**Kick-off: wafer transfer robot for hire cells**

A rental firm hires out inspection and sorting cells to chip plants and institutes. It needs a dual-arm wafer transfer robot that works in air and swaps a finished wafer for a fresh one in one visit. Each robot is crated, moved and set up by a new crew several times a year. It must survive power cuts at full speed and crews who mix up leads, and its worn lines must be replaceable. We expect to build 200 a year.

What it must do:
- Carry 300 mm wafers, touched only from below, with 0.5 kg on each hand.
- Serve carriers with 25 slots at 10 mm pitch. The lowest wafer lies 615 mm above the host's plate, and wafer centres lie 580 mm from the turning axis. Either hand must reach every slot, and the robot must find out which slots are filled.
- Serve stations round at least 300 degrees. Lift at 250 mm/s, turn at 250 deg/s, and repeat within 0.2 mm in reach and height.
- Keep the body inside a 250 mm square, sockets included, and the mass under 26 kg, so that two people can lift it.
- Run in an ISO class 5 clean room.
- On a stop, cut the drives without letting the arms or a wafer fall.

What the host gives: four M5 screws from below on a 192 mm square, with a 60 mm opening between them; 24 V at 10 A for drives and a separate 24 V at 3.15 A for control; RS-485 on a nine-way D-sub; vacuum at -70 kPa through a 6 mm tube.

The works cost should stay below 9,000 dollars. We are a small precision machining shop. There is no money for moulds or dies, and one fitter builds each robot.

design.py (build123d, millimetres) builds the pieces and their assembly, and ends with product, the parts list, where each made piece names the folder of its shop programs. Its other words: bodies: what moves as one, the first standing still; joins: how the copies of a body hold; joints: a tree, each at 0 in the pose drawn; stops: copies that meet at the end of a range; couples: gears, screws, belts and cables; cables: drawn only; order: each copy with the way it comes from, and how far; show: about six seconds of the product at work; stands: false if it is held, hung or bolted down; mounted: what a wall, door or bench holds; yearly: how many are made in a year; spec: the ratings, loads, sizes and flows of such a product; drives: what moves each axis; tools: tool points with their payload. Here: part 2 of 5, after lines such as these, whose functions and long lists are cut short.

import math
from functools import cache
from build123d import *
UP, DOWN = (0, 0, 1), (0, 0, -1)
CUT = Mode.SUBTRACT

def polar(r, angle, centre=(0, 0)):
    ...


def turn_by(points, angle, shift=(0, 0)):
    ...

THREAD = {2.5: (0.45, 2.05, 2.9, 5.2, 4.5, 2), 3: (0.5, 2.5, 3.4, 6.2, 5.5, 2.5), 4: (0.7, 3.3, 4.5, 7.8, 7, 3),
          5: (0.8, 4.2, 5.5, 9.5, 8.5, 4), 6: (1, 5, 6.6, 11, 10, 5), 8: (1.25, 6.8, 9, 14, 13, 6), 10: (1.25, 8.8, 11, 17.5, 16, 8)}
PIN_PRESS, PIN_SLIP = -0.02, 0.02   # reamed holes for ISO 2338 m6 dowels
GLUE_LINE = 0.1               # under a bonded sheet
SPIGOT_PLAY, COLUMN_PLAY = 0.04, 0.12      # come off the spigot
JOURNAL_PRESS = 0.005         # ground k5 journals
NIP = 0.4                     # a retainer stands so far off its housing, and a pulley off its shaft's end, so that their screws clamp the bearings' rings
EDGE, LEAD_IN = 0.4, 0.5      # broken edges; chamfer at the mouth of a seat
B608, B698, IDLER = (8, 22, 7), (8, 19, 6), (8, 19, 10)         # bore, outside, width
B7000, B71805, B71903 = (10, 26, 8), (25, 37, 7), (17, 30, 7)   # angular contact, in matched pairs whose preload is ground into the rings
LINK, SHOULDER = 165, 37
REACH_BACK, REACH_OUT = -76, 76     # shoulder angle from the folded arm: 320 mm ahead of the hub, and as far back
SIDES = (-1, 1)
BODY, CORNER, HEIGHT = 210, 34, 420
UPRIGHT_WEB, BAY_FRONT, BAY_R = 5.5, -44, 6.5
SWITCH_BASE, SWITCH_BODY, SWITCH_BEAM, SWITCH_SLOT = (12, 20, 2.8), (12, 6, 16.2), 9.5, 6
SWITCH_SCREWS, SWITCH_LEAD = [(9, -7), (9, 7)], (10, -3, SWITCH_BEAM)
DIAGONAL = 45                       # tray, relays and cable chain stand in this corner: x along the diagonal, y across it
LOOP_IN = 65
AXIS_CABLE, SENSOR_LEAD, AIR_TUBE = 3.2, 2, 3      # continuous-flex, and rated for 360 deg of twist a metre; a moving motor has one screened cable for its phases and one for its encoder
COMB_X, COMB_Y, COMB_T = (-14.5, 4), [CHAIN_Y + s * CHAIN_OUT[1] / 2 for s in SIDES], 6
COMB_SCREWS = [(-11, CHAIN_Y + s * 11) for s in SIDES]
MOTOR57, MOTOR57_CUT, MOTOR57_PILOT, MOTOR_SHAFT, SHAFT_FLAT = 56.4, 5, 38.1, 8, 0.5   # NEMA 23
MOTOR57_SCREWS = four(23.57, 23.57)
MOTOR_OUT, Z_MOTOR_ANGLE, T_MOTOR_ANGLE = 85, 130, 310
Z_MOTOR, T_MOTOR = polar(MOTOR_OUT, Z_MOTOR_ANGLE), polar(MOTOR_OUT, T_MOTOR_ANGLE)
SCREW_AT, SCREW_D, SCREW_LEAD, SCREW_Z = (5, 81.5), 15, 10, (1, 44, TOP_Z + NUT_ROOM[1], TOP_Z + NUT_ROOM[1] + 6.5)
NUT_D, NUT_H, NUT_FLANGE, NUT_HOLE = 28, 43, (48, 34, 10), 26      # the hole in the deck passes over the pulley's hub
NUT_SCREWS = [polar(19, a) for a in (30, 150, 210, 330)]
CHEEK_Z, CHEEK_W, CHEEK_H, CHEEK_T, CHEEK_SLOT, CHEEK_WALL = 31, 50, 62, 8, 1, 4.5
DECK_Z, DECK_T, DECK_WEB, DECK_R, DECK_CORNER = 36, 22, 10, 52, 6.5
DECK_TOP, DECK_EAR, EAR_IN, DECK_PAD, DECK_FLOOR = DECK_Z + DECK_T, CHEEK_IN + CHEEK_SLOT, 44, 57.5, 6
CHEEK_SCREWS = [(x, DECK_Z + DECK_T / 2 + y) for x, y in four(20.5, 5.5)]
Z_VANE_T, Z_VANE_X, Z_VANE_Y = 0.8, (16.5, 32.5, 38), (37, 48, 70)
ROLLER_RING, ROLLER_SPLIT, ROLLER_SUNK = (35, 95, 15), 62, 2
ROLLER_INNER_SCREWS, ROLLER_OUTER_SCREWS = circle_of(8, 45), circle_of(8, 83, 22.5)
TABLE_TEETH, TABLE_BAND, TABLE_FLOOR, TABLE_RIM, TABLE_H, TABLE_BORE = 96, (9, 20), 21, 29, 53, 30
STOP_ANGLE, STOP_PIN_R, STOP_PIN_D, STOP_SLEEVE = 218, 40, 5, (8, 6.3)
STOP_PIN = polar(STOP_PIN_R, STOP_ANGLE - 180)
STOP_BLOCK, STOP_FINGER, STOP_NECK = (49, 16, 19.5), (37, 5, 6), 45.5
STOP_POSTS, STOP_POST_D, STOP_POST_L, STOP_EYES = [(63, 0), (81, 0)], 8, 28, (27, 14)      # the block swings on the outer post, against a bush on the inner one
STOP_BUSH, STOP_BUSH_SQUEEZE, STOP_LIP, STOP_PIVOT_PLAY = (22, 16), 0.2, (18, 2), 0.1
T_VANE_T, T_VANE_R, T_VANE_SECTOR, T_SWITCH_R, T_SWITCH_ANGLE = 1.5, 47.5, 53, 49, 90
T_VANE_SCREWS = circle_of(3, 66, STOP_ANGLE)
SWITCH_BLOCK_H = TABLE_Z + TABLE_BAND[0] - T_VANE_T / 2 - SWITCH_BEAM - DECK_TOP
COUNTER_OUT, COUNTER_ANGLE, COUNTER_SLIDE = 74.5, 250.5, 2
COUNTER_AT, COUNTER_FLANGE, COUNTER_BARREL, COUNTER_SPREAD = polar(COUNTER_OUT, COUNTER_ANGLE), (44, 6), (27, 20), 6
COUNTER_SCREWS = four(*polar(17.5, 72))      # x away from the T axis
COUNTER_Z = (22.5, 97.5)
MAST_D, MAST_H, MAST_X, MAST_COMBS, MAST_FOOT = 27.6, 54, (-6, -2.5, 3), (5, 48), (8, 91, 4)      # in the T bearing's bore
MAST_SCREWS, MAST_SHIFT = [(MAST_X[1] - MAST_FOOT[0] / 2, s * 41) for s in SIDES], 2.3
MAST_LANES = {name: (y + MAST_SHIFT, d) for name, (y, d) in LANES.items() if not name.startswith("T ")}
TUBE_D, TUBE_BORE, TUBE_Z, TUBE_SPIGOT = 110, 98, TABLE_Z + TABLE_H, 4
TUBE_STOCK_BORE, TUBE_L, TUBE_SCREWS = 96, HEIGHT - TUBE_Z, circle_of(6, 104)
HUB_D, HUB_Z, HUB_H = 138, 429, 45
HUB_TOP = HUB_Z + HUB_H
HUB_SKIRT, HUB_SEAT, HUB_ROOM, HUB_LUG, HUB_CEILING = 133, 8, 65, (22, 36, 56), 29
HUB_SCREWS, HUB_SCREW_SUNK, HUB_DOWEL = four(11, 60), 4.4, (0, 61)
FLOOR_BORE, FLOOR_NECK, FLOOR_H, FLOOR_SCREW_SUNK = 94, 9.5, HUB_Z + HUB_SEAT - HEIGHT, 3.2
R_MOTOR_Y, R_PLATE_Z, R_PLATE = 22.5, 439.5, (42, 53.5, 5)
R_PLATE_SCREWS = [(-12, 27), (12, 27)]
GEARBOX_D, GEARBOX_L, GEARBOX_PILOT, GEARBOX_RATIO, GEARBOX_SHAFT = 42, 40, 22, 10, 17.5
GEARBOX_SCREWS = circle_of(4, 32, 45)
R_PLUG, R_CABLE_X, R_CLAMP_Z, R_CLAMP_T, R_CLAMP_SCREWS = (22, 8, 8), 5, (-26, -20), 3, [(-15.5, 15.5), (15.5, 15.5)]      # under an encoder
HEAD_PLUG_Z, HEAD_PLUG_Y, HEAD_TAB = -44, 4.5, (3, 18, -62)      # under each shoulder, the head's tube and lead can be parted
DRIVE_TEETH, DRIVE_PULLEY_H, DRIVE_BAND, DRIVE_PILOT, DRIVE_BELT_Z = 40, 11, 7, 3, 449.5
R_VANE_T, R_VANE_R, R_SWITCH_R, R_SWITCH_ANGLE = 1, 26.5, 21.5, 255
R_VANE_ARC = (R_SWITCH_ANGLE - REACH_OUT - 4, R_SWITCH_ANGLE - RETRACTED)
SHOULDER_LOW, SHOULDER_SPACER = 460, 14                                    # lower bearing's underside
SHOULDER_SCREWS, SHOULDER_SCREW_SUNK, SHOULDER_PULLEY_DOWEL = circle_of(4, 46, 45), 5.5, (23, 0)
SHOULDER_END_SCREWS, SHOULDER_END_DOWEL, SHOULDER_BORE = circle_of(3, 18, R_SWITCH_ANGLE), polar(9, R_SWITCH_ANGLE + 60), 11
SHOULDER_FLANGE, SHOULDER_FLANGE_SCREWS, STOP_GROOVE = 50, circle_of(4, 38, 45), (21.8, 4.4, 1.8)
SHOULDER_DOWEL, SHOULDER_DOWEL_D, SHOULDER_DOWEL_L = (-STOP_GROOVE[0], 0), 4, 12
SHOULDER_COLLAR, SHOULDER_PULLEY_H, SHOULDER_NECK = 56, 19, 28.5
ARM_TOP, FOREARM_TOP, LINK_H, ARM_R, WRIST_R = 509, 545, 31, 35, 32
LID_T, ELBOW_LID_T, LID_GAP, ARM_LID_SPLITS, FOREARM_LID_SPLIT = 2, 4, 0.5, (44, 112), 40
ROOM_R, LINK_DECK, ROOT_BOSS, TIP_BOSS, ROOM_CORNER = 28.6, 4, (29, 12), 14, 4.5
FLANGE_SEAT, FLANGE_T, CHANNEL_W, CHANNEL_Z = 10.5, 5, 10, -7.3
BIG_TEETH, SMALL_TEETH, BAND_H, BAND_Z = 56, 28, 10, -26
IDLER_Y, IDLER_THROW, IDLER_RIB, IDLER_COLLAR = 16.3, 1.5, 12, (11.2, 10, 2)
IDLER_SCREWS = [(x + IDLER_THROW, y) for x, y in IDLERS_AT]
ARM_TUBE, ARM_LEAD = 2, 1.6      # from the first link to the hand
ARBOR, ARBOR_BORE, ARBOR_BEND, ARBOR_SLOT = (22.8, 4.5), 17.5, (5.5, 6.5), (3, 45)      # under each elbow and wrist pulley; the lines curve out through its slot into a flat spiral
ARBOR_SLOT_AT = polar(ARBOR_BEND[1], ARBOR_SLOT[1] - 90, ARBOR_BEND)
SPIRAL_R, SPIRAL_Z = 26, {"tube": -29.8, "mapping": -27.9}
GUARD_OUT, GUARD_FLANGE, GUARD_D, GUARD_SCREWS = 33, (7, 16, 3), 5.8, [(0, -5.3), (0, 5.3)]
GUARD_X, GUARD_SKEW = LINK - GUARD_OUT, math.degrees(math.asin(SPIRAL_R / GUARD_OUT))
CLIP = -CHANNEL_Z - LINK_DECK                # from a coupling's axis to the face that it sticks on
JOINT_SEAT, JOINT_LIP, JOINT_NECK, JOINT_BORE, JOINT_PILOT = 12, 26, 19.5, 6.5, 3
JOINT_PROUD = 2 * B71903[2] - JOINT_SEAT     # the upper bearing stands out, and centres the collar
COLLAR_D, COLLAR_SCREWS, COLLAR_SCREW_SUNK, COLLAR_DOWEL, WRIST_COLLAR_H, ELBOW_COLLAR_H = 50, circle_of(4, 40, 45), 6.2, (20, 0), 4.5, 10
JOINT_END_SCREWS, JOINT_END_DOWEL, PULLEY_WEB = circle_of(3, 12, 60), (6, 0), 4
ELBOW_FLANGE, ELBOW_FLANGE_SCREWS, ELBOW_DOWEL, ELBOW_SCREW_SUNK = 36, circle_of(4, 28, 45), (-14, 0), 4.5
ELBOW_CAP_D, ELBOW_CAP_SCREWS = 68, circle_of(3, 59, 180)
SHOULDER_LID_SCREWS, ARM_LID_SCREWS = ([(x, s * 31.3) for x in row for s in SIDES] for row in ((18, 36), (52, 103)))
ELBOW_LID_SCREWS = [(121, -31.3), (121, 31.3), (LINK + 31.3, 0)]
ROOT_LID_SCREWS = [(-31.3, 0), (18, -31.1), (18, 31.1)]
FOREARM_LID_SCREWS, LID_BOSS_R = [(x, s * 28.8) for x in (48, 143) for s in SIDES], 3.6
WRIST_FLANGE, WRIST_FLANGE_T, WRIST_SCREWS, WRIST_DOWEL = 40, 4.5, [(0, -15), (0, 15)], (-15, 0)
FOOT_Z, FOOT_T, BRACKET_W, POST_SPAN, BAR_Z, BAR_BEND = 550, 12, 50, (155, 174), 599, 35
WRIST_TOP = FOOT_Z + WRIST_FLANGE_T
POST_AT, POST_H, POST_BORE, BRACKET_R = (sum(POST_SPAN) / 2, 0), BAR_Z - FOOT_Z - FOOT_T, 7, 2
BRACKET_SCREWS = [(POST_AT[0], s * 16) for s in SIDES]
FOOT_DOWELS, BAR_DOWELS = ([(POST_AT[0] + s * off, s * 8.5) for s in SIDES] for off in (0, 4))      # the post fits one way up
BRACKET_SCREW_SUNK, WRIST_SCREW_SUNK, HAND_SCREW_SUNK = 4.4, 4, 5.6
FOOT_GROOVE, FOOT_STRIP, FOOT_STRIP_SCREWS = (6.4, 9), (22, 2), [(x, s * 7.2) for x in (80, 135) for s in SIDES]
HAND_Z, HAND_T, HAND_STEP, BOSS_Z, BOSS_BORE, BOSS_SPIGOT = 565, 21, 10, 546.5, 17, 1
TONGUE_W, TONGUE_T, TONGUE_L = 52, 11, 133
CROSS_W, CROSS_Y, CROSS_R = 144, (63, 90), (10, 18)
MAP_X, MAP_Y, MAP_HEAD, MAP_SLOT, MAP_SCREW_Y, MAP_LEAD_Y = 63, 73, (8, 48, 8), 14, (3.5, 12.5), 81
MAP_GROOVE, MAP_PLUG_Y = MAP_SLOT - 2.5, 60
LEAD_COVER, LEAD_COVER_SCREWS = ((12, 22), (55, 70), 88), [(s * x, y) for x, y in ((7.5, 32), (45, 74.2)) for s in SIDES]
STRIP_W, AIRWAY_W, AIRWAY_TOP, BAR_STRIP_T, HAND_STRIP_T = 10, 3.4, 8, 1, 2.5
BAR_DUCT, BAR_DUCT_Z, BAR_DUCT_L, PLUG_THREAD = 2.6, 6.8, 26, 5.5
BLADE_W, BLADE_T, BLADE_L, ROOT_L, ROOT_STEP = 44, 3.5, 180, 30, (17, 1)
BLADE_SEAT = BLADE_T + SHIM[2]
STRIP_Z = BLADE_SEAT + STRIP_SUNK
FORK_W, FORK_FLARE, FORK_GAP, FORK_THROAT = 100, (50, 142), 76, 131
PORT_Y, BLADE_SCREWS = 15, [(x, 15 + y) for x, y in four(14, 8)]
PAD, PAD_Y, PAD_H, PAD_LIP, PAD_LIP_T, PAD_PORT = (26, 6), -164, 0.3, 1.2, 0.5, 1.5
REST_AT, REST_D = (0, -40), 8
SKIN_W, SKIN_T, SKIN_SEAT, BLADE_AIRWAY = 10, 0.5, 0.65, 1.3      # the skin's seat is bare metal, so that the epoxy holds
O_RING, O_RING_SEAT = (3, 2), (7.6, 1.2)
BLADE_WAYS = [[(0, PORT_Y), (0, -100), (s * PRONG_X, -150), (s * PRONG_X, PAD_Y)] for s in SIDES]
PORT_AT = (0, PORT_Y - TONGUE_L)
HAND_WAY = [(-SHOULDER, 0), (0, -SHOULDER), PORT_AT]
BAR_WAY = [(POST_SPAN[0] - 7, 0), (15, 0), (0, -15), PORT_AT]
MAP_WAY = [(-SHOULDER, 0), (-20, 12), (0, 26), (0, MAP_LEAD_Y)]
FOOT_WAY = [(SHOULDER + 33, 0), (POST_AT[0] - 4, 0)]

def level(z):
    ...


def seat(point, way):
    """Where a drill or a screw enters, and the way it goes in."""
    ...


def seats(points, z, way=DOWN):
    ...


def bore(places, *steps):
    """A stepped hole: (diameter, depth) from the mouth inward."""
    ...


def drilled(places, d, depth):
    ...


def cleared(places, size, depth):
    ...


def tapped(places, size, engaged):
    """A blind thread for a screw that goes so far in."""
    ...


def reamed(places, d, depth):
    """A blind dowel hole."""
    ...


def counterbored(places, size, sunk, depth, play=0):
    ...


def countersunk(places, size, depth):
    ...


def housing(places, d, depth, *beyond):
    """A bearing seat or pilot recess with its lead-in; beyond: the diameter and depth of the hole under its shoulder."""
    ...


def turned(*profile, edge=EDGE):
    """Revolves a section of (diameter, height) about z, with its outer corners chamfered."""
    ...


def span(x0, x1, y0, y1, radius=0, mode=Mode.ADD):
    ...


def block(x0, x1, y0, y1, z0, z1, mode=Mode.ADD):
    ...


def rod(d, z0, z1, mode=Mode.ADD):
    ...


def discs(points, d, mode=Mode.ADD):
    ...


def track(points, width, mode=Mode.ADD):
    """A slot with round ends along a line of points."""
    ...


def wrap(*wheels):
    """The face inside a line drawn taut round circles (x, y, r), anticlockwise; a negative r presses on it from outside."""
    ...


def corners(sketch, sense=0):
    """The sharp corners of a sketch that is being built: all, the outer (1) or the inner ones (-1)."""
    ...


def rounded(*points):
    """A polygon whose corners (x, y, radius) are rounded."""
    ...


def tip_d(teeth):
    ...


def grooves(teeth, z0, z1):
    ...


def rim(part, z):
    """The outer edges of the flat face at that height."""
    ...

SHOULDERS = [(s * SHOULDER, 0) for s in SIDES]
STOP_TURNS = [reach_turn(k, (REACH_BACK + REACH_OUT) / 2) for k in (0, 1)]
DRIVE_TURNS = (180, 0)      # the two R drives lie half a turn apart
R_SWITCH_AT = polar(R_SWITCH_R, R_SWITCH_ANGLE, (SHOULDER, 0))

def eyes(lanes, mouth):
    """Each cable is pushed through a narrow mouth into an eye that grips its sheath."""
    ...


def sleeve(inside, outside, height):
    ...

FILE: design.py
def make_carriage_deck():
    half, ear, pad, inner = MOTOR57 / 2, CHEEK_W / 2, DECK_PAD * math.sqrt(2), DECK_CORNER
    motor = Pos(*T_MOTOR) * Rot(0, 0, T_MOTOR_ANGLE)
    (nut_x, nut_y), (counter_x, counter_y), lobe = SCREW_AT, COUNTER_AT, COUNTER_FLANGE[0] / 2
    posts = turn_by(STOP_POSTS, STOP_ANGLE)

    def by_motor(x, y, radius):
        return (*turn_by([(x, y)], T_MOTOR_ANGLE, T_MOTOR)[0], radius)

    with BuildPart() as deck:
        extrude(rounded(
            (DECK_EAR, ear, 0), (pad - ear, ear, inner), (21, pad - 21, inner),                                    # under the cable comb
            (nut_x + 20.5, nut_y - 11, 10), (nut_x + 20.5, nut_y + 17, 6), (nut_x - 20.5, nut_y + 17, 6),          # under the ball nut
            (nut_x - 20.5, 56, inner), (-ROLLER_RING[1] / 2, ear, inner), (-DECK_EAR, ear, 0),
            (-DECK_EAR, -ear - 4, inner), (posts[1][0] - 14, posts[1][1], 10),                                     # under the stop block
            (counter_x - 18, counter_y - lobe - 1, 20), (counter_x + lobe, counter_y - lobe - 1, 20),              # under the countershaft
            (counter_x + lobe, -DECK_R, inner), by_motor(-40, -half, inner), by_motor(half, -half, 6), by_motor(half, half, 6), (DECK_EAR, -ear - 4, inner)), DECK_T, UP)
        with BuildSketch():      # the cables pass under the web; the ears and the motor's seat stay thick
            Rectangle(2 * BODY, 2 * BODY)
            span(-BODY / 2, -EAR_IN, -ear, ear, 8, CUT)
            add(rounded((BODY, ear, 0), (EAR_IN, ear, 8), (EAR_IN, -ear, 8), by_motor(-half - 8, -half - 1, 0), by_motor(BODY / 2, -half - 1, 0)), mode=CUT)
        extrude(amount=DECK_T - DECK_WEB, mode=CUT)
        with BuildSketch(level(DECK_FLOOR)):
            with Locations(motor):
                span(-half - 1, half + 14, -half - 14, half + 1, DECK_CORNER)
        extrude(amount=DECK_T, mode=CUT)
        with BuildSketch():      # the T motor slides in these slots to tighten its belt
            with Locations(*turn_by(MOTOR57_SCREWS, T_MOTOR_ANGLE, T_MOTOR)):
                SlotCenterToCenter(1.6, THREAD[4][2])
            discs([T_MOTOR], MOTOR57_PILOT + 2)
        extrude(amount=DECK_FLOOR, mode=CUT)
        housing(seats([(0, 0)], DECK_T), ROLLER_RING[1], ROLLER_SUNK, ROLLER_SPLIT + 6, DECK_WEB)
        cleared(seats(ROLLER_OUTER_SCREWS, DECK_T), 4, DECK_WEB)
        drilled(seats(posts, DECK_T), STOP_POST_D + PIN_PRESS, DECK_WEB)
        drilled(seats([SCREW_AT], DECK_T), NUT_HOLE, DECK_WEB)
        drilled(seats([COUNTER_AT], DECK_T), B698[1] - 4, DECK_WEB)
        drilled(seats(turn_by(NUT_SCREWS, 0, SCREW_AT) + turn_by(COUNTER_SCREWS, COUNTER_ANGLE, COUNTER_AT), DECK_T), 4, DECK_WEB)
        drilled(seats(turn_by(COMB_SCREWS, DIAGONAL, polar(LOOP_IN, DIAGONAL)) + turn_by(MAST_SCREWS, DIAGONAL), DECK_T), 3, DECK_WEB)
        drilled(seats(turn_by(SWITCH_SCREWS, T_SWITCH_ANGLE, polar(T_SWITCH_R, T_SWITCH_ANGLE)), DECK_T), 2.5, DECK_WEB)
        tapped([seat((s * DECK_EAR, y, z - DECK_Z), (-s, 0, 0)) for s in SIDES for y, z in CHEEK_SCREWS], 4, 8.5)
    return deck.part


Z_VANE_SCREWS = [(x, y - Z_VANE_Y[0]) for x, y in CHEEK_SCREWS if x > 0]


def make_z_vane():
    with BuildPart() as vane:
        with BuildSketch():
            span(Z_VANE_X[0], Z_VANE_X[2], 0, Z_VANE_Y[2] - Z_VANE_Y[0])
            span(*Z_VANE_X[1:], 0, Z_VANE_Y[1] - Z_VANE_Y[0], mode=CUT)
            discs(Z_VANE_SCREWS, THREAD[4][2], CUT)
        extrude(amount=Z_VANE_T)
    return vane.part


def make_stop_block():
    """Its finger reaches over the roller ring into the path of the turntable's pin, and gives either way against a urethane bush; the origin is on the T axis."""
    (inner, width, height), (tip, thick, deep) = STOP_BLOCK, STOP_FINGER
    round_bush, round_pivot = ((*post, d / 2) for post, d in zip(STOP_POSTS, STOP_EYES))
    right, left = ((STOP_NECK + 1, s * (width / 2 - 1), 1) for s in SIDES)
    with BuildPart() as stop:
        with BuildSketch() as plan:
            add(wrap(right, round_bush, round_pivot, round_bush, left))
            span(tip, inner, -thick / 2, thick / 2)
            fillet(corners(plan, -1), 3.5)
        extrude(amount=height)
        block(tip, inner, -width, width, 0, height - deep, CUT)
        housing(seats(STOP_POSTS[:1], height), STOP_BUSH[0] - STOP_BUSH_SQUEEZE, height - STOP_LIP[1], STOP_LIP[0], height)
        drilled(seats(STOP_POSTS[1:], height), STOP_POST_D + STOP_PIVOT_PLAY, height)
    return stop.part


def make_cable_mast():
    """Screwed under the deck, it rises through the T bearing and holds the column's lines still, clear of the turning bore."""
    (back, face, front), (width, length, thick) = MAST_X, MAST_FOOT
    with BuildPart() as mast:
        with BuildSketch():
            span(face - width, face, -length / 2, length / 2, 3.5)
            discs(MAST_SCREWS, 3.6, CUT)
        extrude(amount=-thick)
        with BuildSketch():
            Circle(MAST_D / 2)
            span(back, face, -MAST_D, MAST_D, mode=Mode.INTERSECT)
        extrude(amount=MAST_H)
        for z in MAST_COMBS:
            with BuildSketch(level(z)):
                Circle(MAST_D / 2)
                span(face, front, -MAST_D, MAST_D, mode=Mode.INTERSECT)
                eyes(MAST_LANES.values(), front)
            extrude(amount=COMB_T)
    return mast.part


def make_switch_block():
    with BuildPart() as piece:
        with BuildSketch():
            span(0, SWITCH_BASE[0], -SWITCH_BASE[1] / 2, SWITCH_BASE[1] / 2, 1)
        extrude(amount=SWITCH_BLOCK_H)
        cleared(seats(SWITCH_SCREWS, SWITCH_BLOCK_H), 2.5, SWITCH_BLOCK_H)
    return piece.part


def make_countershaft_housing():
    (flange, thick), (barrel, height), depth = COUNTER_FLANGE, COUNTER_BARREL, 2 * B698[2] + COUNTER_SPREAD
    with BuildPart() as piece:
        turned((B698[1], 0), (flange, 0), (flange, thick), (barrel, thick), (barrel, height), (B698[1] - 3, height), (B698[1] - 3, depth), (B698[1], depth))
        with BuildSketch():      # it slides outward to tighten the turntable's belt
            with Locations(*COUNTER_SCREWS):
                SlotCenterToCenter(COUNTER_SLIDE, THREAD[4][2])
        extrude(amount=thick, mode=CUT)
    return piece.part


def make_countershaft_spacer():
    return sleeve(B698[1] - 3, B698[1] - SPIGOT_PLAY, COUNTER_SPREAD)


COUNTER_L, COUNTER_COLLAR = COUNTER_Z[1] - COUNTER_Z[0], DECK_TOP + B698[2] - COUNTER_Z[0]


def make_countershaft():
    (d, _, width), low, high = B698, COUNTER_COLLAR, COUNTER_COLLAR + COUNTER_SPREAD
    end, journal = d - PIN_SLIP, d + JOURNAL_PRESS
    with BuildPart() as shaft:
        turned((0, 0), (end, 0), (end, low - width - 1), (journal, low - width), (journal, low), (11, low), (11, high), (journal, high), (journal, high + width),
               (end, high + width + 1), (end, COUNTER_L), (0, COUNTER_L))
    return shaft.part


def make_turntable():
    """Sits on the roller ring's inner race; is the large pulley of the T drive, and carries the lift tube."""
    pilot, spigot, tip, (low, high) = ROLLER_RING[0] - SPIGOT_PLAY, TUBE_BORE - COLUMN_PLAY, tip_d(TABLE_TEETH), TABLE_BAND
    with BuildPart() as table:
        turned((TABLE_BORE, -6), (pilot, -6), (pilot, 0), (56, 0), (56, low), (tip, low), (tip, high), (97, high), (97, TABLE_RIM), (TUBE_D, TABLE_RIM),
               (TUBE_D, TABLE_H), (spigot, TABLE_H), (spigot, TABLE_H + TUBE_SPIGOT), (88, TABLE_H + TUBE_SPIGOT), (88, TABLE_FLOOR), (TABLE_BORE, TABLE_FLOOR))
        grooves(TABLE_TEETH, low, high)
        cleared(seats(ROLLER_INNER_SCREWS, 0, UP), 4, TABLE_FLOOR)
        cleared(seats(TUBE_SCREWS, TABLE_RIM, UP), 3, TABLE_H - TABLE_RIM)
        tapped(seats(T_VANE_SCREWS, low, UP), 3, 4.5)
        reamed(seats([STOP_PIN], low, UP), STOP_PIN_D + PIN_PRESS, 8.5)
    return table.part


def make_t_vane():
    """The lower flange of the turntable's pulley. Its wide half darkens the switch on one side of home."""
    with BuildPart() as vane:
        with BuildSketch():
            Circle(T_VANE_SECTOR)
            span(0, T_VANE_SECTOR, -T_VANE_SECTOR, T_VANE_SECTOR, mode=CUT)
            Circle(T_VANE_R)
            discs([(0, 0)], 56.6, CUT)
            discs([STOP_PIN], STOP_PIN_D + 0.6, CUT)
            discs(T_VANE_SCREWS, THREAD[3][2], CUT)
        extrude(amount=T_VANE_T)
    return vane.part


# ================================================================ Column and hub

def make_lift_tube():
    seat_l = TUBE_SPIGOT + 1
    with BuildPart() as tube:
        turned((TUBE_BORE, 0), (TUBE_D, 0), (TUBE_D, TUBE_L), (TUBE_BORE, TUBE_L), (TUBE_BORE, TUBE_L - seat_l),
               (TUBE_STOCK_BORE, TUBE_L - seat_l), (TUBE_STOCK_BORE, seat_l), (TUBE_BORE, seat_l))
        tapped(seats(TUBE_SCREWS, 0, UP) + seats(TUBE_SCREWS, TUBE_L), 3, 6.2)
    return tube.part


def make_hub_floor():
    spigot, flange = TUBE_BORE - COLUMN_PLAY, HUB_SKIRT - COLUMN_PLAY
    with BuildPart() as floor:
        turned((FLOOR_BORE, -TUBE_SPIGOT), (spigot, -TUBE_SPIGOT), (spigot, 0), (TUBE_D, 0), (TUBE_D, FLOOR_NECK), (flange, FLOOR_NECK), (flange, FLOOR_H), (FLOOR_BORE, FLOOR_H))
        counterbored(seats(TUBE_SCREWS, FLOOR_H), 3, FLOOR_SCREW_SUNK, FLOOR_H)
        drilled(seats(HUB_SCREWS, FLOOR_H), 4, FLOOR_H - FLOOR_NECK)
        drilled(seats([HUB_DOWEL], FLOOR_H), 3 + PIN_PRESS, FLOOR_H - FLOOR_NECK)
    return floor.part


def make_hub():
    """Carries both shoulders on top, and both R drives underneath."""
    plate = R_PLATE_Z + R_PLATE[2] - HUB_Z
    with BuildPart() as hub:
        turned((HUB_SKIRT, 0), (HUB_D, 0), (HUB_D, HUB_H), (0, HUB_H), (0, HUB_SEAT), (HUB_SKIRT, HUB_SEAT))
        for top, lugs in ((plate, ()), (HUB_CEILING, SIDES)):
            with BuildSketch(level(HUB_SEAT)) as room:
                Circle(HUB_ROOM)
                Rectangle(HUB_D, 2 * HUB_LUG[2], mode=Mode.INTERSECT)
                for s in lugs:
                    span(-HUB_LUG[0], HUB_LUG[0], s * HUB_LUG[1], s * HUB_D, mode=CUT)
                fillet(corners(room), BAY_R)
            extrude(amount=top - HUB_SEAT, mode=CUT)
        housing(seats(SHOULDERS, HUB_H), B71805[1], HUB_TOP - SHOULDER_LOW, B71805[1] - 4, HUB_H - HUB_CEILING)
        for at, turn in zip(SHOULDERS, STOP_TURNS):
            counterbored(seats(turn_by(SHOULDER_SCREWS, turn, at), HUB_CEILING, UP), 3, SHOULDER_SCREW_SUNK, HUB_H - HUB_CEILING)
            reamed(seats(turn_by([SHOULDER_PULLEY_DOWEL], turn, at), HUB_H), 3 + PIN_PRESS, 5)
        for turn in DRIVE_TURNS:
            tapped(seats(turn_by(turn_by(R_PLATE_SCREWS, 0, (0, R_MOTOR_Y)), turn), plate, UP), 4, 7)
            tapped(seats(turn_by(turn_by(SWITCH_SCREWS, R_SWITCH_ANGLE, R_SWITCH_AT), turn), HUB_CEILING, UP), 2.5, 5.2)
        counterbored(seats(HUB_SCREWS, HUB_H), 4, HUB_SCREW_SUNK, HUB_H - HUB_SEAT)
        reamed(seats([HUB_DOWEL], HUB_SEAT, UP), 3 + PIN_SLIP, 5.5)
    return hub.part


def make_motor_plate():
    width, length, thick = R_PLATE
    with BuildPart() as plate:
        with BuildSketch():
            span(-width / 2, width / 2, -width / 2, length - width / 2, 3)
            with Locations(*R_PLATE_SCREWS):      # slides to tighten the belt
                SlotCenterToCenter(1.6, THREAD[4][2], mode=CUT)
        extrude(amount=thick)
        drilled(seats([(0, 0)], thick), GEARBOX_PILOT + 0.05, thick)
        countersunk(seats(GEARBOX_SCREWS, thick), 3, thick)
    return plate.part


def make_drive_pulley():
    """On the foot of a shoulder shaft; its rim clamps the inner rings."""
    tip, recess, band = tip_d(DRIVE_TEETH), B71805[0] + SPIGOT_PLAY, DRIVE_BAND - DRIVE_PULLEY_H
    with BuildPart() as pulley:
        turned((SHOULDER_BORE, -DRIVE_PULLEY_H), (tip, -DRIVE_PULLEY_H), (tip, band), (41, band), (41, -DRIVE_PILOT), (SHOULDER_NECK, -DRIVE_PILOT), (SHOULDER_NECK, 0),
               (recess, 0), (recess, -DRIVE_PILOT), (SHOULDER_BORE, -DRIVE_PILOT))
        grooves(DRIVE_TEETH, -DRIVE_PULLEY_H, band)
        cleared(seats(SHOULDER_END_SCREWS, -DRIVE_PULLEY_H, UP), 3, DRIVE_PULLEY_H - DRIVE_PILOT)
        drilled(seats([SHOULDER_END_DOWEL], -DRIVE_PULLEY_H, UP), 3 + PIN_SLIP, DRIVE_PULLEY_H - DRIVE_PILOT)
    return pulley.part


def make_r_vane():
    """The drive pulley's lower flange. Its sector darkens the switch while the arm is out, so an arm homes by retracting; in the second arm it lies the other way up."""
    with BuildPart() as vane:
        with BuildSketch():
            Polygon((0, 0), *(polar(2 * R_VANE_R, a) for a in R_VANE_ARC), align=None)
            Circle(R_VANE_R, mode=Mode.INTERSECT)
            Circle(20.5)
            discs([(0, 0)], SHOULDER_BORE, CUT)
            discs(SHOULDER_END_SCREWS, THREAD[3][2], CUT)
        extrude(amount=R_VANE_T)
    return vane.part


def make_cable_clamp():
    """Under an R encoder: it takes the pull of both cables off the plug, and on a tab under the shoulder it carries the couplings of that arm's lines."""
    (low, high), back, (half, reach) = R_CLAMP_Z, R_PLUG[1] / 2 + 1, R_CLAMP_SCREWS[1]
    (thick, width, foot), face = HEAD_TAB, SHOULDER - CLIP
    with BuildPart() as clamp:
        with BuildSketch():
            span(-half - 4, half + 4, back, reach + 4, 3.5)
            discs(R_CLAMP_SCREWS, 3.6, CUT)
        extrude(amount=-R_CLAMP_T)
        block(-2 * R_CABLE_X, 2 * R_CABLE_X, back, back + 2 * R_CLAMP_T, low, -R_CLAMP_T)
        with BuildSketch(level(low).rotated((0, 0, -90))):
            span(-back, COMB_X[1], -2 * R_CABLE_X, 2 * R_CABLE_X)
            eyes([(s * R_CABLE_X, AXIS_CABLE) for s in SIDES], COMB_X[1])
        extrude(amount=high - low)
        with BuildSketch(level(low)):
            track([(2 * R_CABLE_X, back + R_CLAMP_T), (face - R_CLAMP_T - 1, width / 2 - R_MOTOR_Y - R_CLAMP_T)], 2 * R_CLAMP_T)
        extrude(amount=high - low)
        block(face - thick, face, -R_MOTOR_Y - width / 2, -R_MOTOR_Y + width / 2, foot, high)
    return clamp.part


# ================================================================ Arms

SHOULDER_HIGH = SHOULDER_LOW + 2 * B71805[2] + SHOULDER_SPACER


def make_shoulder_pulley():
    """Fixed on the hub. It clamps the outer rings, and the ends of the groove in its top stop the arm."""
    tip, band, depth = tip_d(BIG_TEETH), SHOULDER_PULLEY_H - BAND_H, SHOULDER_HIGH - HUB_TOP
    radius, width, deep = STOP_GROOVE
    swing = REACH_OUT - REACH_BACK + 2
    with BuildPart() as pulley:
        turned((B71805[1], NIP), (SHOULDER_COLLAR, NIP), (SHOULDER_COLLAR, band), (tip, band), (tip, SHOULDER_PULLEY_H), (B71805[1] - 4, SHOULDER_PULLEY_H), (B71805[1] - 4, depth), (B71805[1], depth))
        grooves(BIG_TEETH, band, SHOULDER_PULLEY_H)
        with BuildSketch(level(SHOULDER_PULLEY_H)):
            SlotArc(Edge.make_three_point_arc(*(polar(radius, 180 + f * swing) for f in (-0.5, 0, 0.5))), width)
        extrude(amount=-deep, mode=CUT)
        tapped(seats(SHOULDER_SCREWS, NIP, UP), 3, 5.1)
        reamed(seats([SHOULDER_PULLEY_DOWEL], NIP, UP), 3 + PIN_SLIP, 5.1)
    return pulley.part


def make_shoulder_spacer():
    """Ground to length together with the inner one, so that the pair of bearings keeps its preload."""
    return sleeve(B71805[1] - 4, B71805[1] - SPIGOT_PLAY, SHOULDER_SPACER)


def make_shoulder_inner_spacer():
    return sleeve(B71805[0] + 0.1, SHOULDER_NECK, SHOULDER_SPACER)


SHOULDER_SHAFT_Z = ARM_TOP - FLANGE_SEAT
SHOULDER_SHAFT_L = SHOULDER_SHAFT_Z - SHOULDER_LOW + DRIVE_PILOT - NIP


def make_shoulder_shaft():
    flange, journal, neck = SHOULDER_FLANGE - SPIGOT_PLAY, B71805[0] + JOURNAL_PRESS, SHOULDER_HIGH - SHOULDER_SHAFT_Z
    with BuildPart() as shaft:
        turned((SHOULDER_BORE, 0), (flange, 0), (flange, -FLANGE_T), (SHOULDER_NECK, -FLANGE_T), (SHOULDER_NECK, neck), (journal, neck), (journal, -SHOULDER_SHAFT_L), (SHOULDER_BORE, -SHOULDER_SHAFT_L))
        countersunk(seats(SHOULDER_FLANGE_SCREWS, -FLANGE_T, UP), 3, FLANGE_T)
        drilled(seats([SHOULDER_DOWEL], 0), SHOULDER_DOWEL_D + PIN_PRESS, FLANGE_T)
        tapped(seats(SHOULDER_END_SCREWS, -SHOULDER_SHAFT_L, UP), 3, 7)
        reamed(seats([SHOULDER_END_DOWEL], -SHOULDER_SHAFT_L, UP), 3 + PIN_PRESS, 5)
    return shaft.part


def link_outline(tip):
    return wrap((0, 0, ARM_R), (LINK, 0, tip))


def link_room(bosses, x0=None, x1=None):
    """A link's pocket in plan; with x1 it stops short of the bearing boss and goes round the idlers' ribs, with x0 of the root boss too."""
    with BuildSketch() as room:
        add(wrap((0, 0, ROOM_R), (LINK, 0, ROOM_R)))
        if bosses:
            discs(bosses, 2 * LID_BOSS_R, CUT)
        if x1:
            span(x0 or -ARM_R, x1, -ARM_R, ARM_R, mode=Mode.INTERSECT)
            with Locations(*((x, y + s * 10) for s, (x, y) in zip(SIDES, IDLER_SCREWS))):
                SlotCenterToCenter(20, IDLER_RIB, 90, mode=CUT)
        if x0:
            track([(0, 0), (x0 + CHANNEL_W, 0)], CHANNEL_W)
        if bosses or x1:
            fillet(corners(room), ROOM_CORNER)
    return room.sketch

def link_shell(tip, flange, bosses=()):
    """A link milled from below, with a seat for its own shaft at the root and the next joint's bearings at the tip."""
    boss = GUARD_X - 5
    with BuildPart() as shell:
        extrude(link_outline(tip), LINK_H, DOWN)
        chamfer(rim(shell, 0), LEAD_IN)
        for room, ceiling in ((link_room(bosses), TIP_BOSS), (link_room(bosses, x1=boss), ROOT_BOSS[1]), (link_room(bosses, ROOT_BOSS[0], boss), LINK_DECK)):
            extrude(level(-LINK_H) * room, LINK_H - ceiling, UP, mode=CUT)
        housing(seats([(0, 0)], -ROOT_BOSS[1], UP), flange, ROOT_BOSS[1] - FLANGE_SEAT)
        housing(seats([(LINK, 0)], 0), B71903[1], JOINT_SEAT, JOINT_LIP, TIP_BOSS)
        counterbored(seats(turn_by(COLLAR_SCREWS, 0, (LINK, 0)), -TIP_BOSS, UP), 3, COLLAR_SCREW_SUNK, TIP_BOSS)
        tapped(seats(IDLER_SCREWS, -TIP_BOSS, UP), 3, 6)
        tapped(seats(turn_by(GUARD_SCREWS, 0, (GUARD_X, 0)), -TIP_BOSS, UP), 2.5, 5)
    return shell.part


def make_upper_arm():
    shell = link_shell(ARM_R, SHOULDER_FLANGE)
    with BuildPart() as link:
        add(shell)
        tapped(seats(SHOULDER_FLANGE_SCREWS, -FLANGE_SEAT, UP), 3, 5)
        reamed(seats([SHOULDER_DOWEL], -FLANGE_SEAT, UP), SHOULDER_DOWEL_D + PIN_SLIP, 5.6)
        reamed(seats(turn_by([COLLAR_DOWEL], 0, (LINK, 0)), 0), 3 + PIN_PRESS, 5)
        tapped(seats(SHOULDER_LID_SCREWS + ARM_LID_SCREWS + ELBOW_LID_SCREWS, -LINK_H, UP), 2.5, 4)
    return link.part


def make_forearm():
    shell = link_shell(WRIST_R, ELBOW_FLANGE, FOREARM_LID_SCREWS)
    with BuildPart() as link:
        add(shell)
        counterbored(seats(ELBOW_FLANGE_SCREWS, 0), 3, ELBOW_SCREW_SUNK, FLANGE_SEAT)
        drilled(seats([ELBOW_DOWEL], 0), 3 + PIN_SLIP, FLANGE_SEAT)
        tapped(seats(ELBOW_CAP_SCREWS, 0) + seats(ROOT_LID_SCREWS + FOREARM_LID_SCREWS, -LINK_H, UP), 2.5, 4)
    return link.part


def make_line_guard():
    """Hangs under a link's bearing boss. Its slotted foot grips the outer end of the spiral, and leads tube and lead in between the belt's strands."""
    (length, width, thick), foot, roof = GUARD_FLANGE, TIP_BOSS - LINK_H + 0.2, TIP_BOSS + SPIRAL_Z["mapping"] + ARM_LEAD / 2 + 0.2
    with BuildPart() as guard:
        with BuildSketch():
            RectangleRounded(length, width, 2)
            discs(GUARD_SCREWS, 3.1, CUT)
        extrude(amount=-thick)
        rod(GUARD_D, foot, -thick)
        with BuildSketch(level(foot)):
            Rectangle(2 * GUARD_D, 0.9 * ARM_TUBE, GUARD_SKEW)
        extrude(amount=roof - foot, mode=CUT)
    return guard.part


def lid(tip, x0, x1, opening, thickness, screws):
    with BuildPart() as piece:
        with BuildSketch():
            add(link_outline(tip))
            span(x0, x1, -2 * ARM_R, 2 * ARM_R, mode=Mode.INTERSECT)
            if opening:
                Circle(opening / 2 + LID_GAP, mode=CUT)
        extrude(amount=thickness)
        countersunk(seats(screws, 0, UP), 2.5, thickness)
    return piece.part


def make_shoulder_lid():
    return lid(ARM_R, -2 * ARM_R, ARM_LID_SPLITS[0] - LID_GAP, SHOULDER_COLLAR, LID_T, SHOULDER_LID_SCREWS)


def make_arm_lid():
    """Clear of the hub, so that it comes off for the idlers and the couplings."""
    return lid(ARM_R, ARM_LID_SPLITS[0], ARM_LID_SPLITS[1] - LID_GAP, 0, LID_T, ARM_LID_SCREWS)


def make_elbow_lid():
    return lid(ARM_R, ARM_LID_SPLITS[1], 2 * LINK, 0, ELBOW_LID_T, ELBOW_LID_SCREWS)


def make_forearm_root_lid():
    return lid(WRIST_R, -2 * ARM_R, FOREARM_LID_SPLIT - LID_GAP, COLLAR_D, LID_T, ROOT_LID_SCREWS)


def make_forearm_lid():
    """With the elbow swung out it is clear of the first link, and comes off for the idlers."""
    return lid(WRIST_R, FOREARM_LID_SPLIT, 2 * LINK, 0, LID_T, FOREARM_LID_SCREWS)


def make_elbow_cap():
    with BuildPart() as cap:
        with BuildSketch():
            Circle(ELBOW_CAP_D / 2)
        extrude(amount=LID_T)
        countersunk(seats(ELBOW_CAP_SCREWS, LID_T), 2.5, LID_T)
    return cap.part


def joint_shaft(flange, thick, rise, mouth):
    """The body of an elbow or wrist shaft, whose flange's top stands so far above the link that it turns in."""
    flange, journal, neck, end = flange - SPIGOT_PLAY, B71903[0] + JOURNAL_PRESS, JOINT_PROUD - rise, NIP - rise - JOINT_SEAT - JOINT_PILOT
    turned((mouth, 0), (flange, 0), (flange, -thick), (JOINT_NECK, -thick), (JOINT_NECK, neck), (journal, neck), (journal, end), (JOINT_BORE, end), (JOINT_BORE, -6), (mouth, -6))
    tapped(seats(JOINT_END_SCREWS, end, UP), 2.5, 4)
    reamed(seats([JOINT_END_DOWEL], end, UP), 2.5 + PIN_PRESS, 4)


def make_elbow_shaft():
    with BuildPart() as shaft:
        joint_shaft(ELBOW_FLANGE, FLANGE_T, FOREARM_TOP - FLANGE_SEAT - ARM_TOP, 11)
        drilled(seats(ELBOW_FLANGE_SCREWS, 0), 3, FLANGE_T)
        drilled(seats([ELBOW_DOWEL], 0), 3 + PIN_PRESS, FLANGE_T)
    return shaft.part


def make_wrist_shaft():
    with BuildPart() as shaft:
        joint_shaft(WRIST_FLANGE, WRIST_FLANGE_T, WRIST_TOP - FOREARM_TOP, 13)
        drilled(seats(WRIST_SCREWS, 0), 4, WRIST_FLANGE_T)
        drilled(seats([WRIST_DOWEL], 0), 3 + PIN_PRESS, WRIST_FLANGE_T)
    return shaft.part


def joint_pulley(teeth, flange):
    """On the foot of an elbow or wrist shaft; its rim clamps the inner rings, and the slot in its arbor takes the inner end of the spiral round with it."""
    tip, recess, web = tip_d(teeth), B71903[0] + SPIGOT_PLAY, -JOINT_PILOT - PULLEY_WEB
    low = JOINT_SEAT + BAND_Z
    high, foot = low + BAND_H, low - ARBOR[1]
    with BuildPart() as pulley:
        turned((JOINT_BORE, -JOINT_PILOT), (recess, -JOINT_PILOT), (recess, 0), (21, 0), (21, -JOINT_PILOT), (flange, -JOINT_PILOT), (flange, high),
               (tip, high), (tip, low), (ARBOR[0], low), (ARBOR[0], foot), (ARBOR_BORE, foot), (ARBOR_BORE, web), (JOINT_BORE, web))
        grooves(teeth, low, high)
        with BuildSketch(level(foot)):
            with Locations(ARBOR_SLOT_AT):
                Rectangle(ARBOR[0] / 2, *ARBOR_SLOT)
        extrude(amount=ARBOR[1], mode=CUT)
        cleared(seats(JOINT_END_SCREWS, web, UP), 2.5, PULLEY_WEB)
        drilled(seats([JOINT_END_DOWEL], web, UP), 2.5 + PIN_SLIP, PULLEY_WEB)
    return pulley.part


def make_elbow_pulley():
    return joint_pulley(SMALL_TEETH, 31)


def make_wrist_pulley():
    return joint_pulley(BIG_TEETH, 56)


def collar_bore(top):
    """A collar's section from its top down: the lip that closes round the shaft's neck, the room over the inner ring, and the seat for the outer one."""
    lip = JOINT_NECK + 0.7
    return [(lip, top), (lip, JOINT_PROUD + 1), (JOINT_LIP, JOINT_PROUD + 1), (JOINT_LIP, JOINT_PROUD), (B71903[1], JOINT_PROUD), (B71903[1], NIP)]


def make_elbow_collar():
    """Clamps the elbow's outer rings in the first link, and is the fixed pulley of the second belt."""
    tip, top = tip_d(SMALL_TEETH), ELBOW_COLLAR_H + BAND_H
    with BuildPart() as collar:
        turned((COLLAR_D, NIP), (COLLAR_D, ELBOW_COLLAR_H), (tip, ELBOW_COLLAR_H), (tip, top), *collar_bore(top))
        grooves(SMALL_TEETH, ELBOW_COLLAR_H, top)
        drilled(seats(COLLAR_SCREWS, ELBOW_COLLAR_H), 3, ELBOW_COLLAR_H)
        drilled(seats([COLLAR_DOWEL], ELBOW_COLLAR_H), 3 + PIN_SLIP, ELBOW_COLLAR_H)
    return collar.part


def make_wrist_collar():
    with BuildPart() as collar:
        turned((COLLAR_D, NIP), (COLLAR_D, WRIST_COLLAR_H), *collar_bore(WRIST_COLLAR_H))
        drilled(seats(COLLAR_SCREWS, WRIST_COLLAR_H), 3, WRIST_COLLAR_H)
    return collar.part


def make_idler_eccentric():
    """A spanner turns it, and its screw clamps it. A link's two, both turned in, tighten the belt; one in and one out, they set the fork's heading."""
    (d, flats, thick), shank, length = IDLER_COLLAR, IDLER[0] - SPIGOT_PLAY, -BAND_Z - TIP_BOSS
    with BuildPart() as eccentric:
        turned((0, 0), (shank, 0), (shank, -length), (d, -length), (d, -length - thick), (0, -length - thick), edge=0.3)
        with BuildSketch():
            RegularPolygon(flats / 2, 6, major_radius=False)
        extrude(amount=-length - thick, mode=Mode.INTERSECT)
        drilled(seats([(IDLER_THROW, 0)], 0), 3.2, length + thick)
    return eccentric.part


# ================================================================ Hands

def blade_seat(way, strip):
    """Under a tongue: the seat of the fork, and the airway that a bonded strip closes."""
    with BuildSketch() as root:
        span(-BLADE_W / 2 - 0.1, BLADE_W / 2 + 0.1, -TONGUE_L - 5, ROOT_L - TONGUE_L, 3.5)
    extrude(root.sketch, BLADE_SEAT, mode=CUT)
    for width, depth in ((STRIP_W + 0.4, STRIP_Z + strip + GLUE_LINE), (AIRWAY_W, AIRWAY_TOP)):
        with BuildSketch() as groove:
            track(way, width)
        extrude(groove.sketch, depth, mode=CUT)
    tapped(seats(turn_by(BLADE_SCREWS, 0, (0, -TONGUE_L)), BLADE_SEAT, UP), 3, 4.3)


def strip(way, width, thickness, holes=()):
    with BuildPart() as piece:
        with BuildSketch():
            track(way, width)
            for at, d in holes:
                discs([at], d, CUT)
        extrude(amount=thickness)
    return piece.part


def make_wrist_boss():
    """Lifts the lower hand over the other wrist's bracket."""
    top, spigot = HAND_Z - BOSS_Z, WRIST_FLANGE - SPIGOT_PLAY
    with BuildPart() as boss:
        turned((COLLAR_D + 1, 0), (2 * WRIST_R, 0), (2 * WRIST_R, top), (spigot, top), (spigot, top + BOSS_SPIGOT), (BOSS_BORE, top + BOSS_SPIGOT),
               (BOSS_BORE, WRIST_TOP - BOSS_Z), (WRIST_FLANGE, WRIST_TOP - BOSS_Z), (WRIST_FLANGE, FOOT_Z - BOSS_Z), (COLLAR_D + 1, FOOT_Z - BOSS_Z))
        cleared(seats(WRIST_SCREWS, top + BOSS_SPIGOT), 4, top)
        drilled(seats([WRIST_DOWEL], top + BOSS_SPIGOT), 3 + PIN_SLIP, top)
    return boss.part


def lead_cover_outline(play=0):
    (stem, front), (half, start), end = LEAD_COVER
    with BuildSketch() as outline:
        span(-stem - play, stem + play, front - play, end + play)
        span(-half - play, half + play, start - play, end + play)
        fillet(corners(outline, 1), 3.2 + play)
    return outline.sketch


def make_lead_cover():
    """Shuts the mapping sensor's leads and plug into the lower hand"""
    outline = lead_cover_outline()
    with BuildPart() as cover:
        extrude(outline, LID_T)
        countersunk(seats(LEAD_COVER_SCREWS, 0, UP), 2.5, LID_T)
    return cover.part


def make_lower_hand():
    """The tongue for the lower fork, the block over the wrist, and behind it the cross piece for the mapping sensor."""
    half, wrist = TONGUE_W / 2, (-SHOULDER, 0)
    with BuildPart() as hand:
        with BuildSketch() as outline:
            discs([wrist], 2 * WRIST_R)
            span(-SHOULDER, 0, -WRIST_R, 0)
            span(-half, half, -TONGUE_L, CROSS_Y[0])
            span(-CROSS_W / 2, CROSS_W / 2, *CROSS_Y)
            fillet([v for v in corners(outline, -1) if v.Y > 0], CROSS_R[0])
            fillet(corners(outline, -1), BAY_R)
            fillet([v for v in corners(outline, 1) if abs(v.Y - CROSS_Y[0]) < 0.1], CROSS_R[1])
            fillet(corners(outline, 1), 1)
        extrude(amount=HAND_T)
        with BuildSketch(Plane.YZ):
            span(-2 * TONGUE_L, -WRIST_R, TONGUE_T, 3 * HAND_T, HAND_STEP)
        extrude(amount=CROSS_W, both=True, mode=CUT)
        drilled(seats([wrist], 0, UP), WRIST_FLANGE, BOSS_SPIGOT)
        blade_seat(HAND_WAY, HAND_STRIP_T)
        with BuildSketch():      # the mapping sensor's leads
            track(MAP_WAY[:2], FOOT_GROOVE[0])
        extrude(amount=BLADE_SEAT, mode=CUT)
        with BuildSketch():
            track(MAP_WAY[1:], FOOT_GROOVE[0])
            track([(-MAP_X, MAP_LEAD_Y), (MAP_X, MAP_LEAD_Y)], FOOT_GROOVE[0])
        extrude(amount=MAP_GROOVE, mode=CUT)
        extrude(lead_cover_outline(0.2), LID_T, mode=CUT)
        tapped(seats(LEAD_COVER_SCREWS, LID_T, UP), 2.5, 4)
        with BuildSketch():
            for s in SIDES:
                span(s * MAP_X - MAP_HEAD[0] / 2 - 0.1, s * MAP_X + MAP_HEAD[0] / 2 + 0.1, MAP_Y - 0.2, MAP_Y + MAP_HEAD[1], 3.2)
        extrude(amount=MAP_SLOT, mode=CUT)
        tapped(seats([(s * MAP_X, MAP_Y + y) for s in SIDES for y in MAP_SCREW_Y], MAP_SLOT, UP), 2.5, 4)
        counterbored(seats(turn_by(WRIST_SCREWS, 0, wrist), HAND_T), 4, HAND_SCREW_SUNK, HAND_T)
        reamed(seats(turn_by([WRIST_DOWEL], 0, wrist), BOSS_SPIGOT, UP), 3 + PIN_SLIP, 5)
    return hand.part


def make_hand_strip():
    return strip(HAND_WAY, STRIP_W, HAND_STRIP_T, [(HAND_WAY[0], 3), (PORT_AT, 2.6)])


def make_bracket_foot():
    wrist = (SHOULDER, 0)
    with BuildPart() as foot:
        with BuildSketch() as outline:
            discs([wrist], BRACKET_W)
            span(SHOULDER, POST_SPAN[1], -BRACKET_W / 2, BRACKET_W / 2)
            fillet(corners(outline), BRACKET_R)
        extrude(amount=FOOT_T)
        housing(seats([wrist], 0, UP), WRIST_FLANGE, WRIST_FLANGE_T)
        for way, width, depth in (([wrist, POST_AT], *FOOT_GROOVE), (FOOT_WAY, FOOT_STRIP[0] + 0.4, FOOT_STRIP[1])):      # for the vacuum tube
            with BuildSketch():
                track(way, width)
            extrude(amount=depth, mode=CUT)
        drilled(seats([POST_AT], FOOT_T), FOOT_GROOVE[0] - 0.4, FOOT_T)
        tapped(seats(FOOT_STRIP_SCREWS, FOOT_STRIP[1], UP), 2.5, 4)
        counterbored(seats(turn_by(WRIST_SCREWS, 0, wrist), FOOT_T), 4, WRIST_SCREW_SUNK, FOOT_T)
        reamed(seats(turn_by([WRIST_DOWEL], 0, wrist), WRIST_FLANGE_T, UP), 3 + PIN_SLIP, 4)
        counterbored(seats(BRACKET_SCREWS, 0, UP), 4, BRACKET_SCREW_SUNK, FOOT_T)
        reamed(seats(FOOT_DOWELS, FOOT_T), 3 + PIN_SLIP, 4.5)
    return foot.part


def make_foot_strip():
    blank = strip(FOOT_WAY, *FOOT_STRIP)
    with BuildPart() as piece:
        add(blank)
        countersunk(seats(FOOT_STRIP_SCREWS, 0, UP), 2.5, FOOT_STRIP[1])
    return piece.part


def make_bracket_post():
    here = (-POST_AT[0], 0)
    with BuildPart() as post:
        with BuildSketch():
            RectangleRounded(POST_SPAN[1] - POST_SPAN[0], BRACKET_W, BRACKET_R)
        extrude(amount=POST_H)
        drilled(seats([(0, 0)], POST_H), POST_BORE, POST_H)
        for z, way, dowels in ((0, UP, FOOT_DOWELS), (POST_H, DOWN, BAR_DOWELS)):
            tapped(seats(turn_by(BRACKET_SCREWS, 0, here), z, way), 4, 9.4)
            reamed(seats(turn_by(dowels, 0, here), z, way), 3 + PIN_PRESS, 6)
    return post.part


def make_bracket_bar():
    """Reaches in over the lower wafer, and carries the upper fork."""
    half, side = TONGUE_W / 2, BRACKET_W / 2
    with BuildPart() as bar:
        with BuildSketch() as outline:
            span(-half, half, -TONGUE_L, side)
            span(-half, POST_SPAN[1], -side, side)
            fillet(corners(outline, -1), BAY_R)
            fillet([v for v in corners(outline) if v.X < 0 < v.Y], BAR_BEND)
            fillet([v for v in corners(outline) if v.X > POST_SPAN[0]], BRACKET_R)
            fillet(corners(outline), 1)
        extrude(amount=TONGUE_T)
        blade_seat(BAR_WAY, BAR_STRIP_T)
        drilled(seats([POST_AT], 0, UP), 3, BAR_DUCT_Z - 2.5)      # for the barb
        drilled(seats([POST_AT], 0, UP), THREAD[3][1], BAR_DUCT_Z)
        duct = seat((POST_SPAN[1], 0, BAR_DUCT_Z), (-1, 0, 0))
        bore([duct], (5, 0), (5, PLUG_THREAD), (THREAD[5][1], PLUG_THREAD), (THREAD[5][1], PLUG_THREAD + 1.5), (BAR_DUCT, PLUG_THREAD + 2), (BAR_DUCT, BAR_DUCT_L))
        counterbored(seats(BRACKET_SCREWS, TONGUE_T), 4, BRACKET_SCREW_SUNK, TONGUE_T)
        reamed(seats(BAR_DOWELS, 0, UP), 3 + PIN_SLIP, 4.5)
    return bar.part


def make_bar_strip():
    return strip(BAR_WAY, STRIP_W, BAR_STRIP_T, [(PORT_AT, 2.6)])


def make_fork():
    """Aluminium with a conductive PTFE coat, but for the seats of skin and lips; the wafer touches only the two lips and one raised rest. The origin is under the tongue's nose."""
    half, wide, (start, end) = BLADE_W / 2, FORK_W / 2, FORK_FLARE
    with BuildPart() as fork:
        with BuildSketch() as outline:
            with BuildLine():
                Polyline((0, ROOT_L), (half, ROOT_L), (half, -start))
                TangentArc((half, -start), (wide, -end), tangent=(0, -1))
                Polyline((wide, -end), (wide, -BLADE_L), (0, -BLADE_L))
                mirror(about=Plane.YZ)
            make_face()
            track([(0, -FORK_THROAT - FORK_GAP / 2), (0, -2 * BLADE_L)], FORK_GAP, CUT)
            fillet([v for v in corners(outline) if abs(v.Y + end) < 0.1], 20)
            fillet(corners(outline), 4)
        extrude(amount=BLADE_T)
        block(-half, half, -ROOT_STEP[0], -0.3, BLADE_T, BLADE_T + ROOT_STEP[1])
        for width, depth in ((SKIN_W + 0.4, SKIN_SEAT), (AIRWAY_W, BLADE_AIRWAY)):
            with BuildSketch():
                for way in BLADE_WAYS:
                    track(way, width)
            extrude(amount=depth, mode=CUT)
        pads = [way[-1] for way in BLADE_WAYS]
        with BuildSketch(level(BLADE_T)):
            discs([REST_AT], REST_D)
        extrude(amount=PAD_H)
        with BuildSketch(level(BLADE_T)):      # the lips are bonded into these
            with Locations(*pads):
                SlotOverall(*(size + 2 * PAD_LIP + 0.2 for size in PAD), 90)
        extrude(amount=PAD_H - PAD_LIP_T - GLUE_LINE, mode=CUT)
        drilled(seats(pads, BLADE_T), PAD_PORT, BLADE_T)
        bore(seats([(0, PORT_Y)], BLADE_T), (O_RING_SEAT[0], 0), O_RING_SEAT, (2.6, O_RING_SEAT[1]), (2.6, BLADE_T))
        countersunk(seats(BLADE_SCREWS, 0, UP), 3, BLADE_T)
    return fork.part


def make_pad_lip():
    """The wafer is sucked down on it, and its grip keeps the wafer from sliding in a turn."""
    with BuildPart() as lip:
        with BuildSketch():
            SlotOverall(*(size + 2 * PAD_LIP for size in PAD), 90)
            SlotOverall(*PAD, 90, mode=CUT)
        extrude(amount=PAD_LIP_T)
    return lip.part


def make_fork_skin():
    with BuildPart() as skin:
        with BuildSketch():
            for way in BLADE_WAYS:
                track(way, SKIN_W)
        extrude(amount=SKIN_T)
    return skin.part
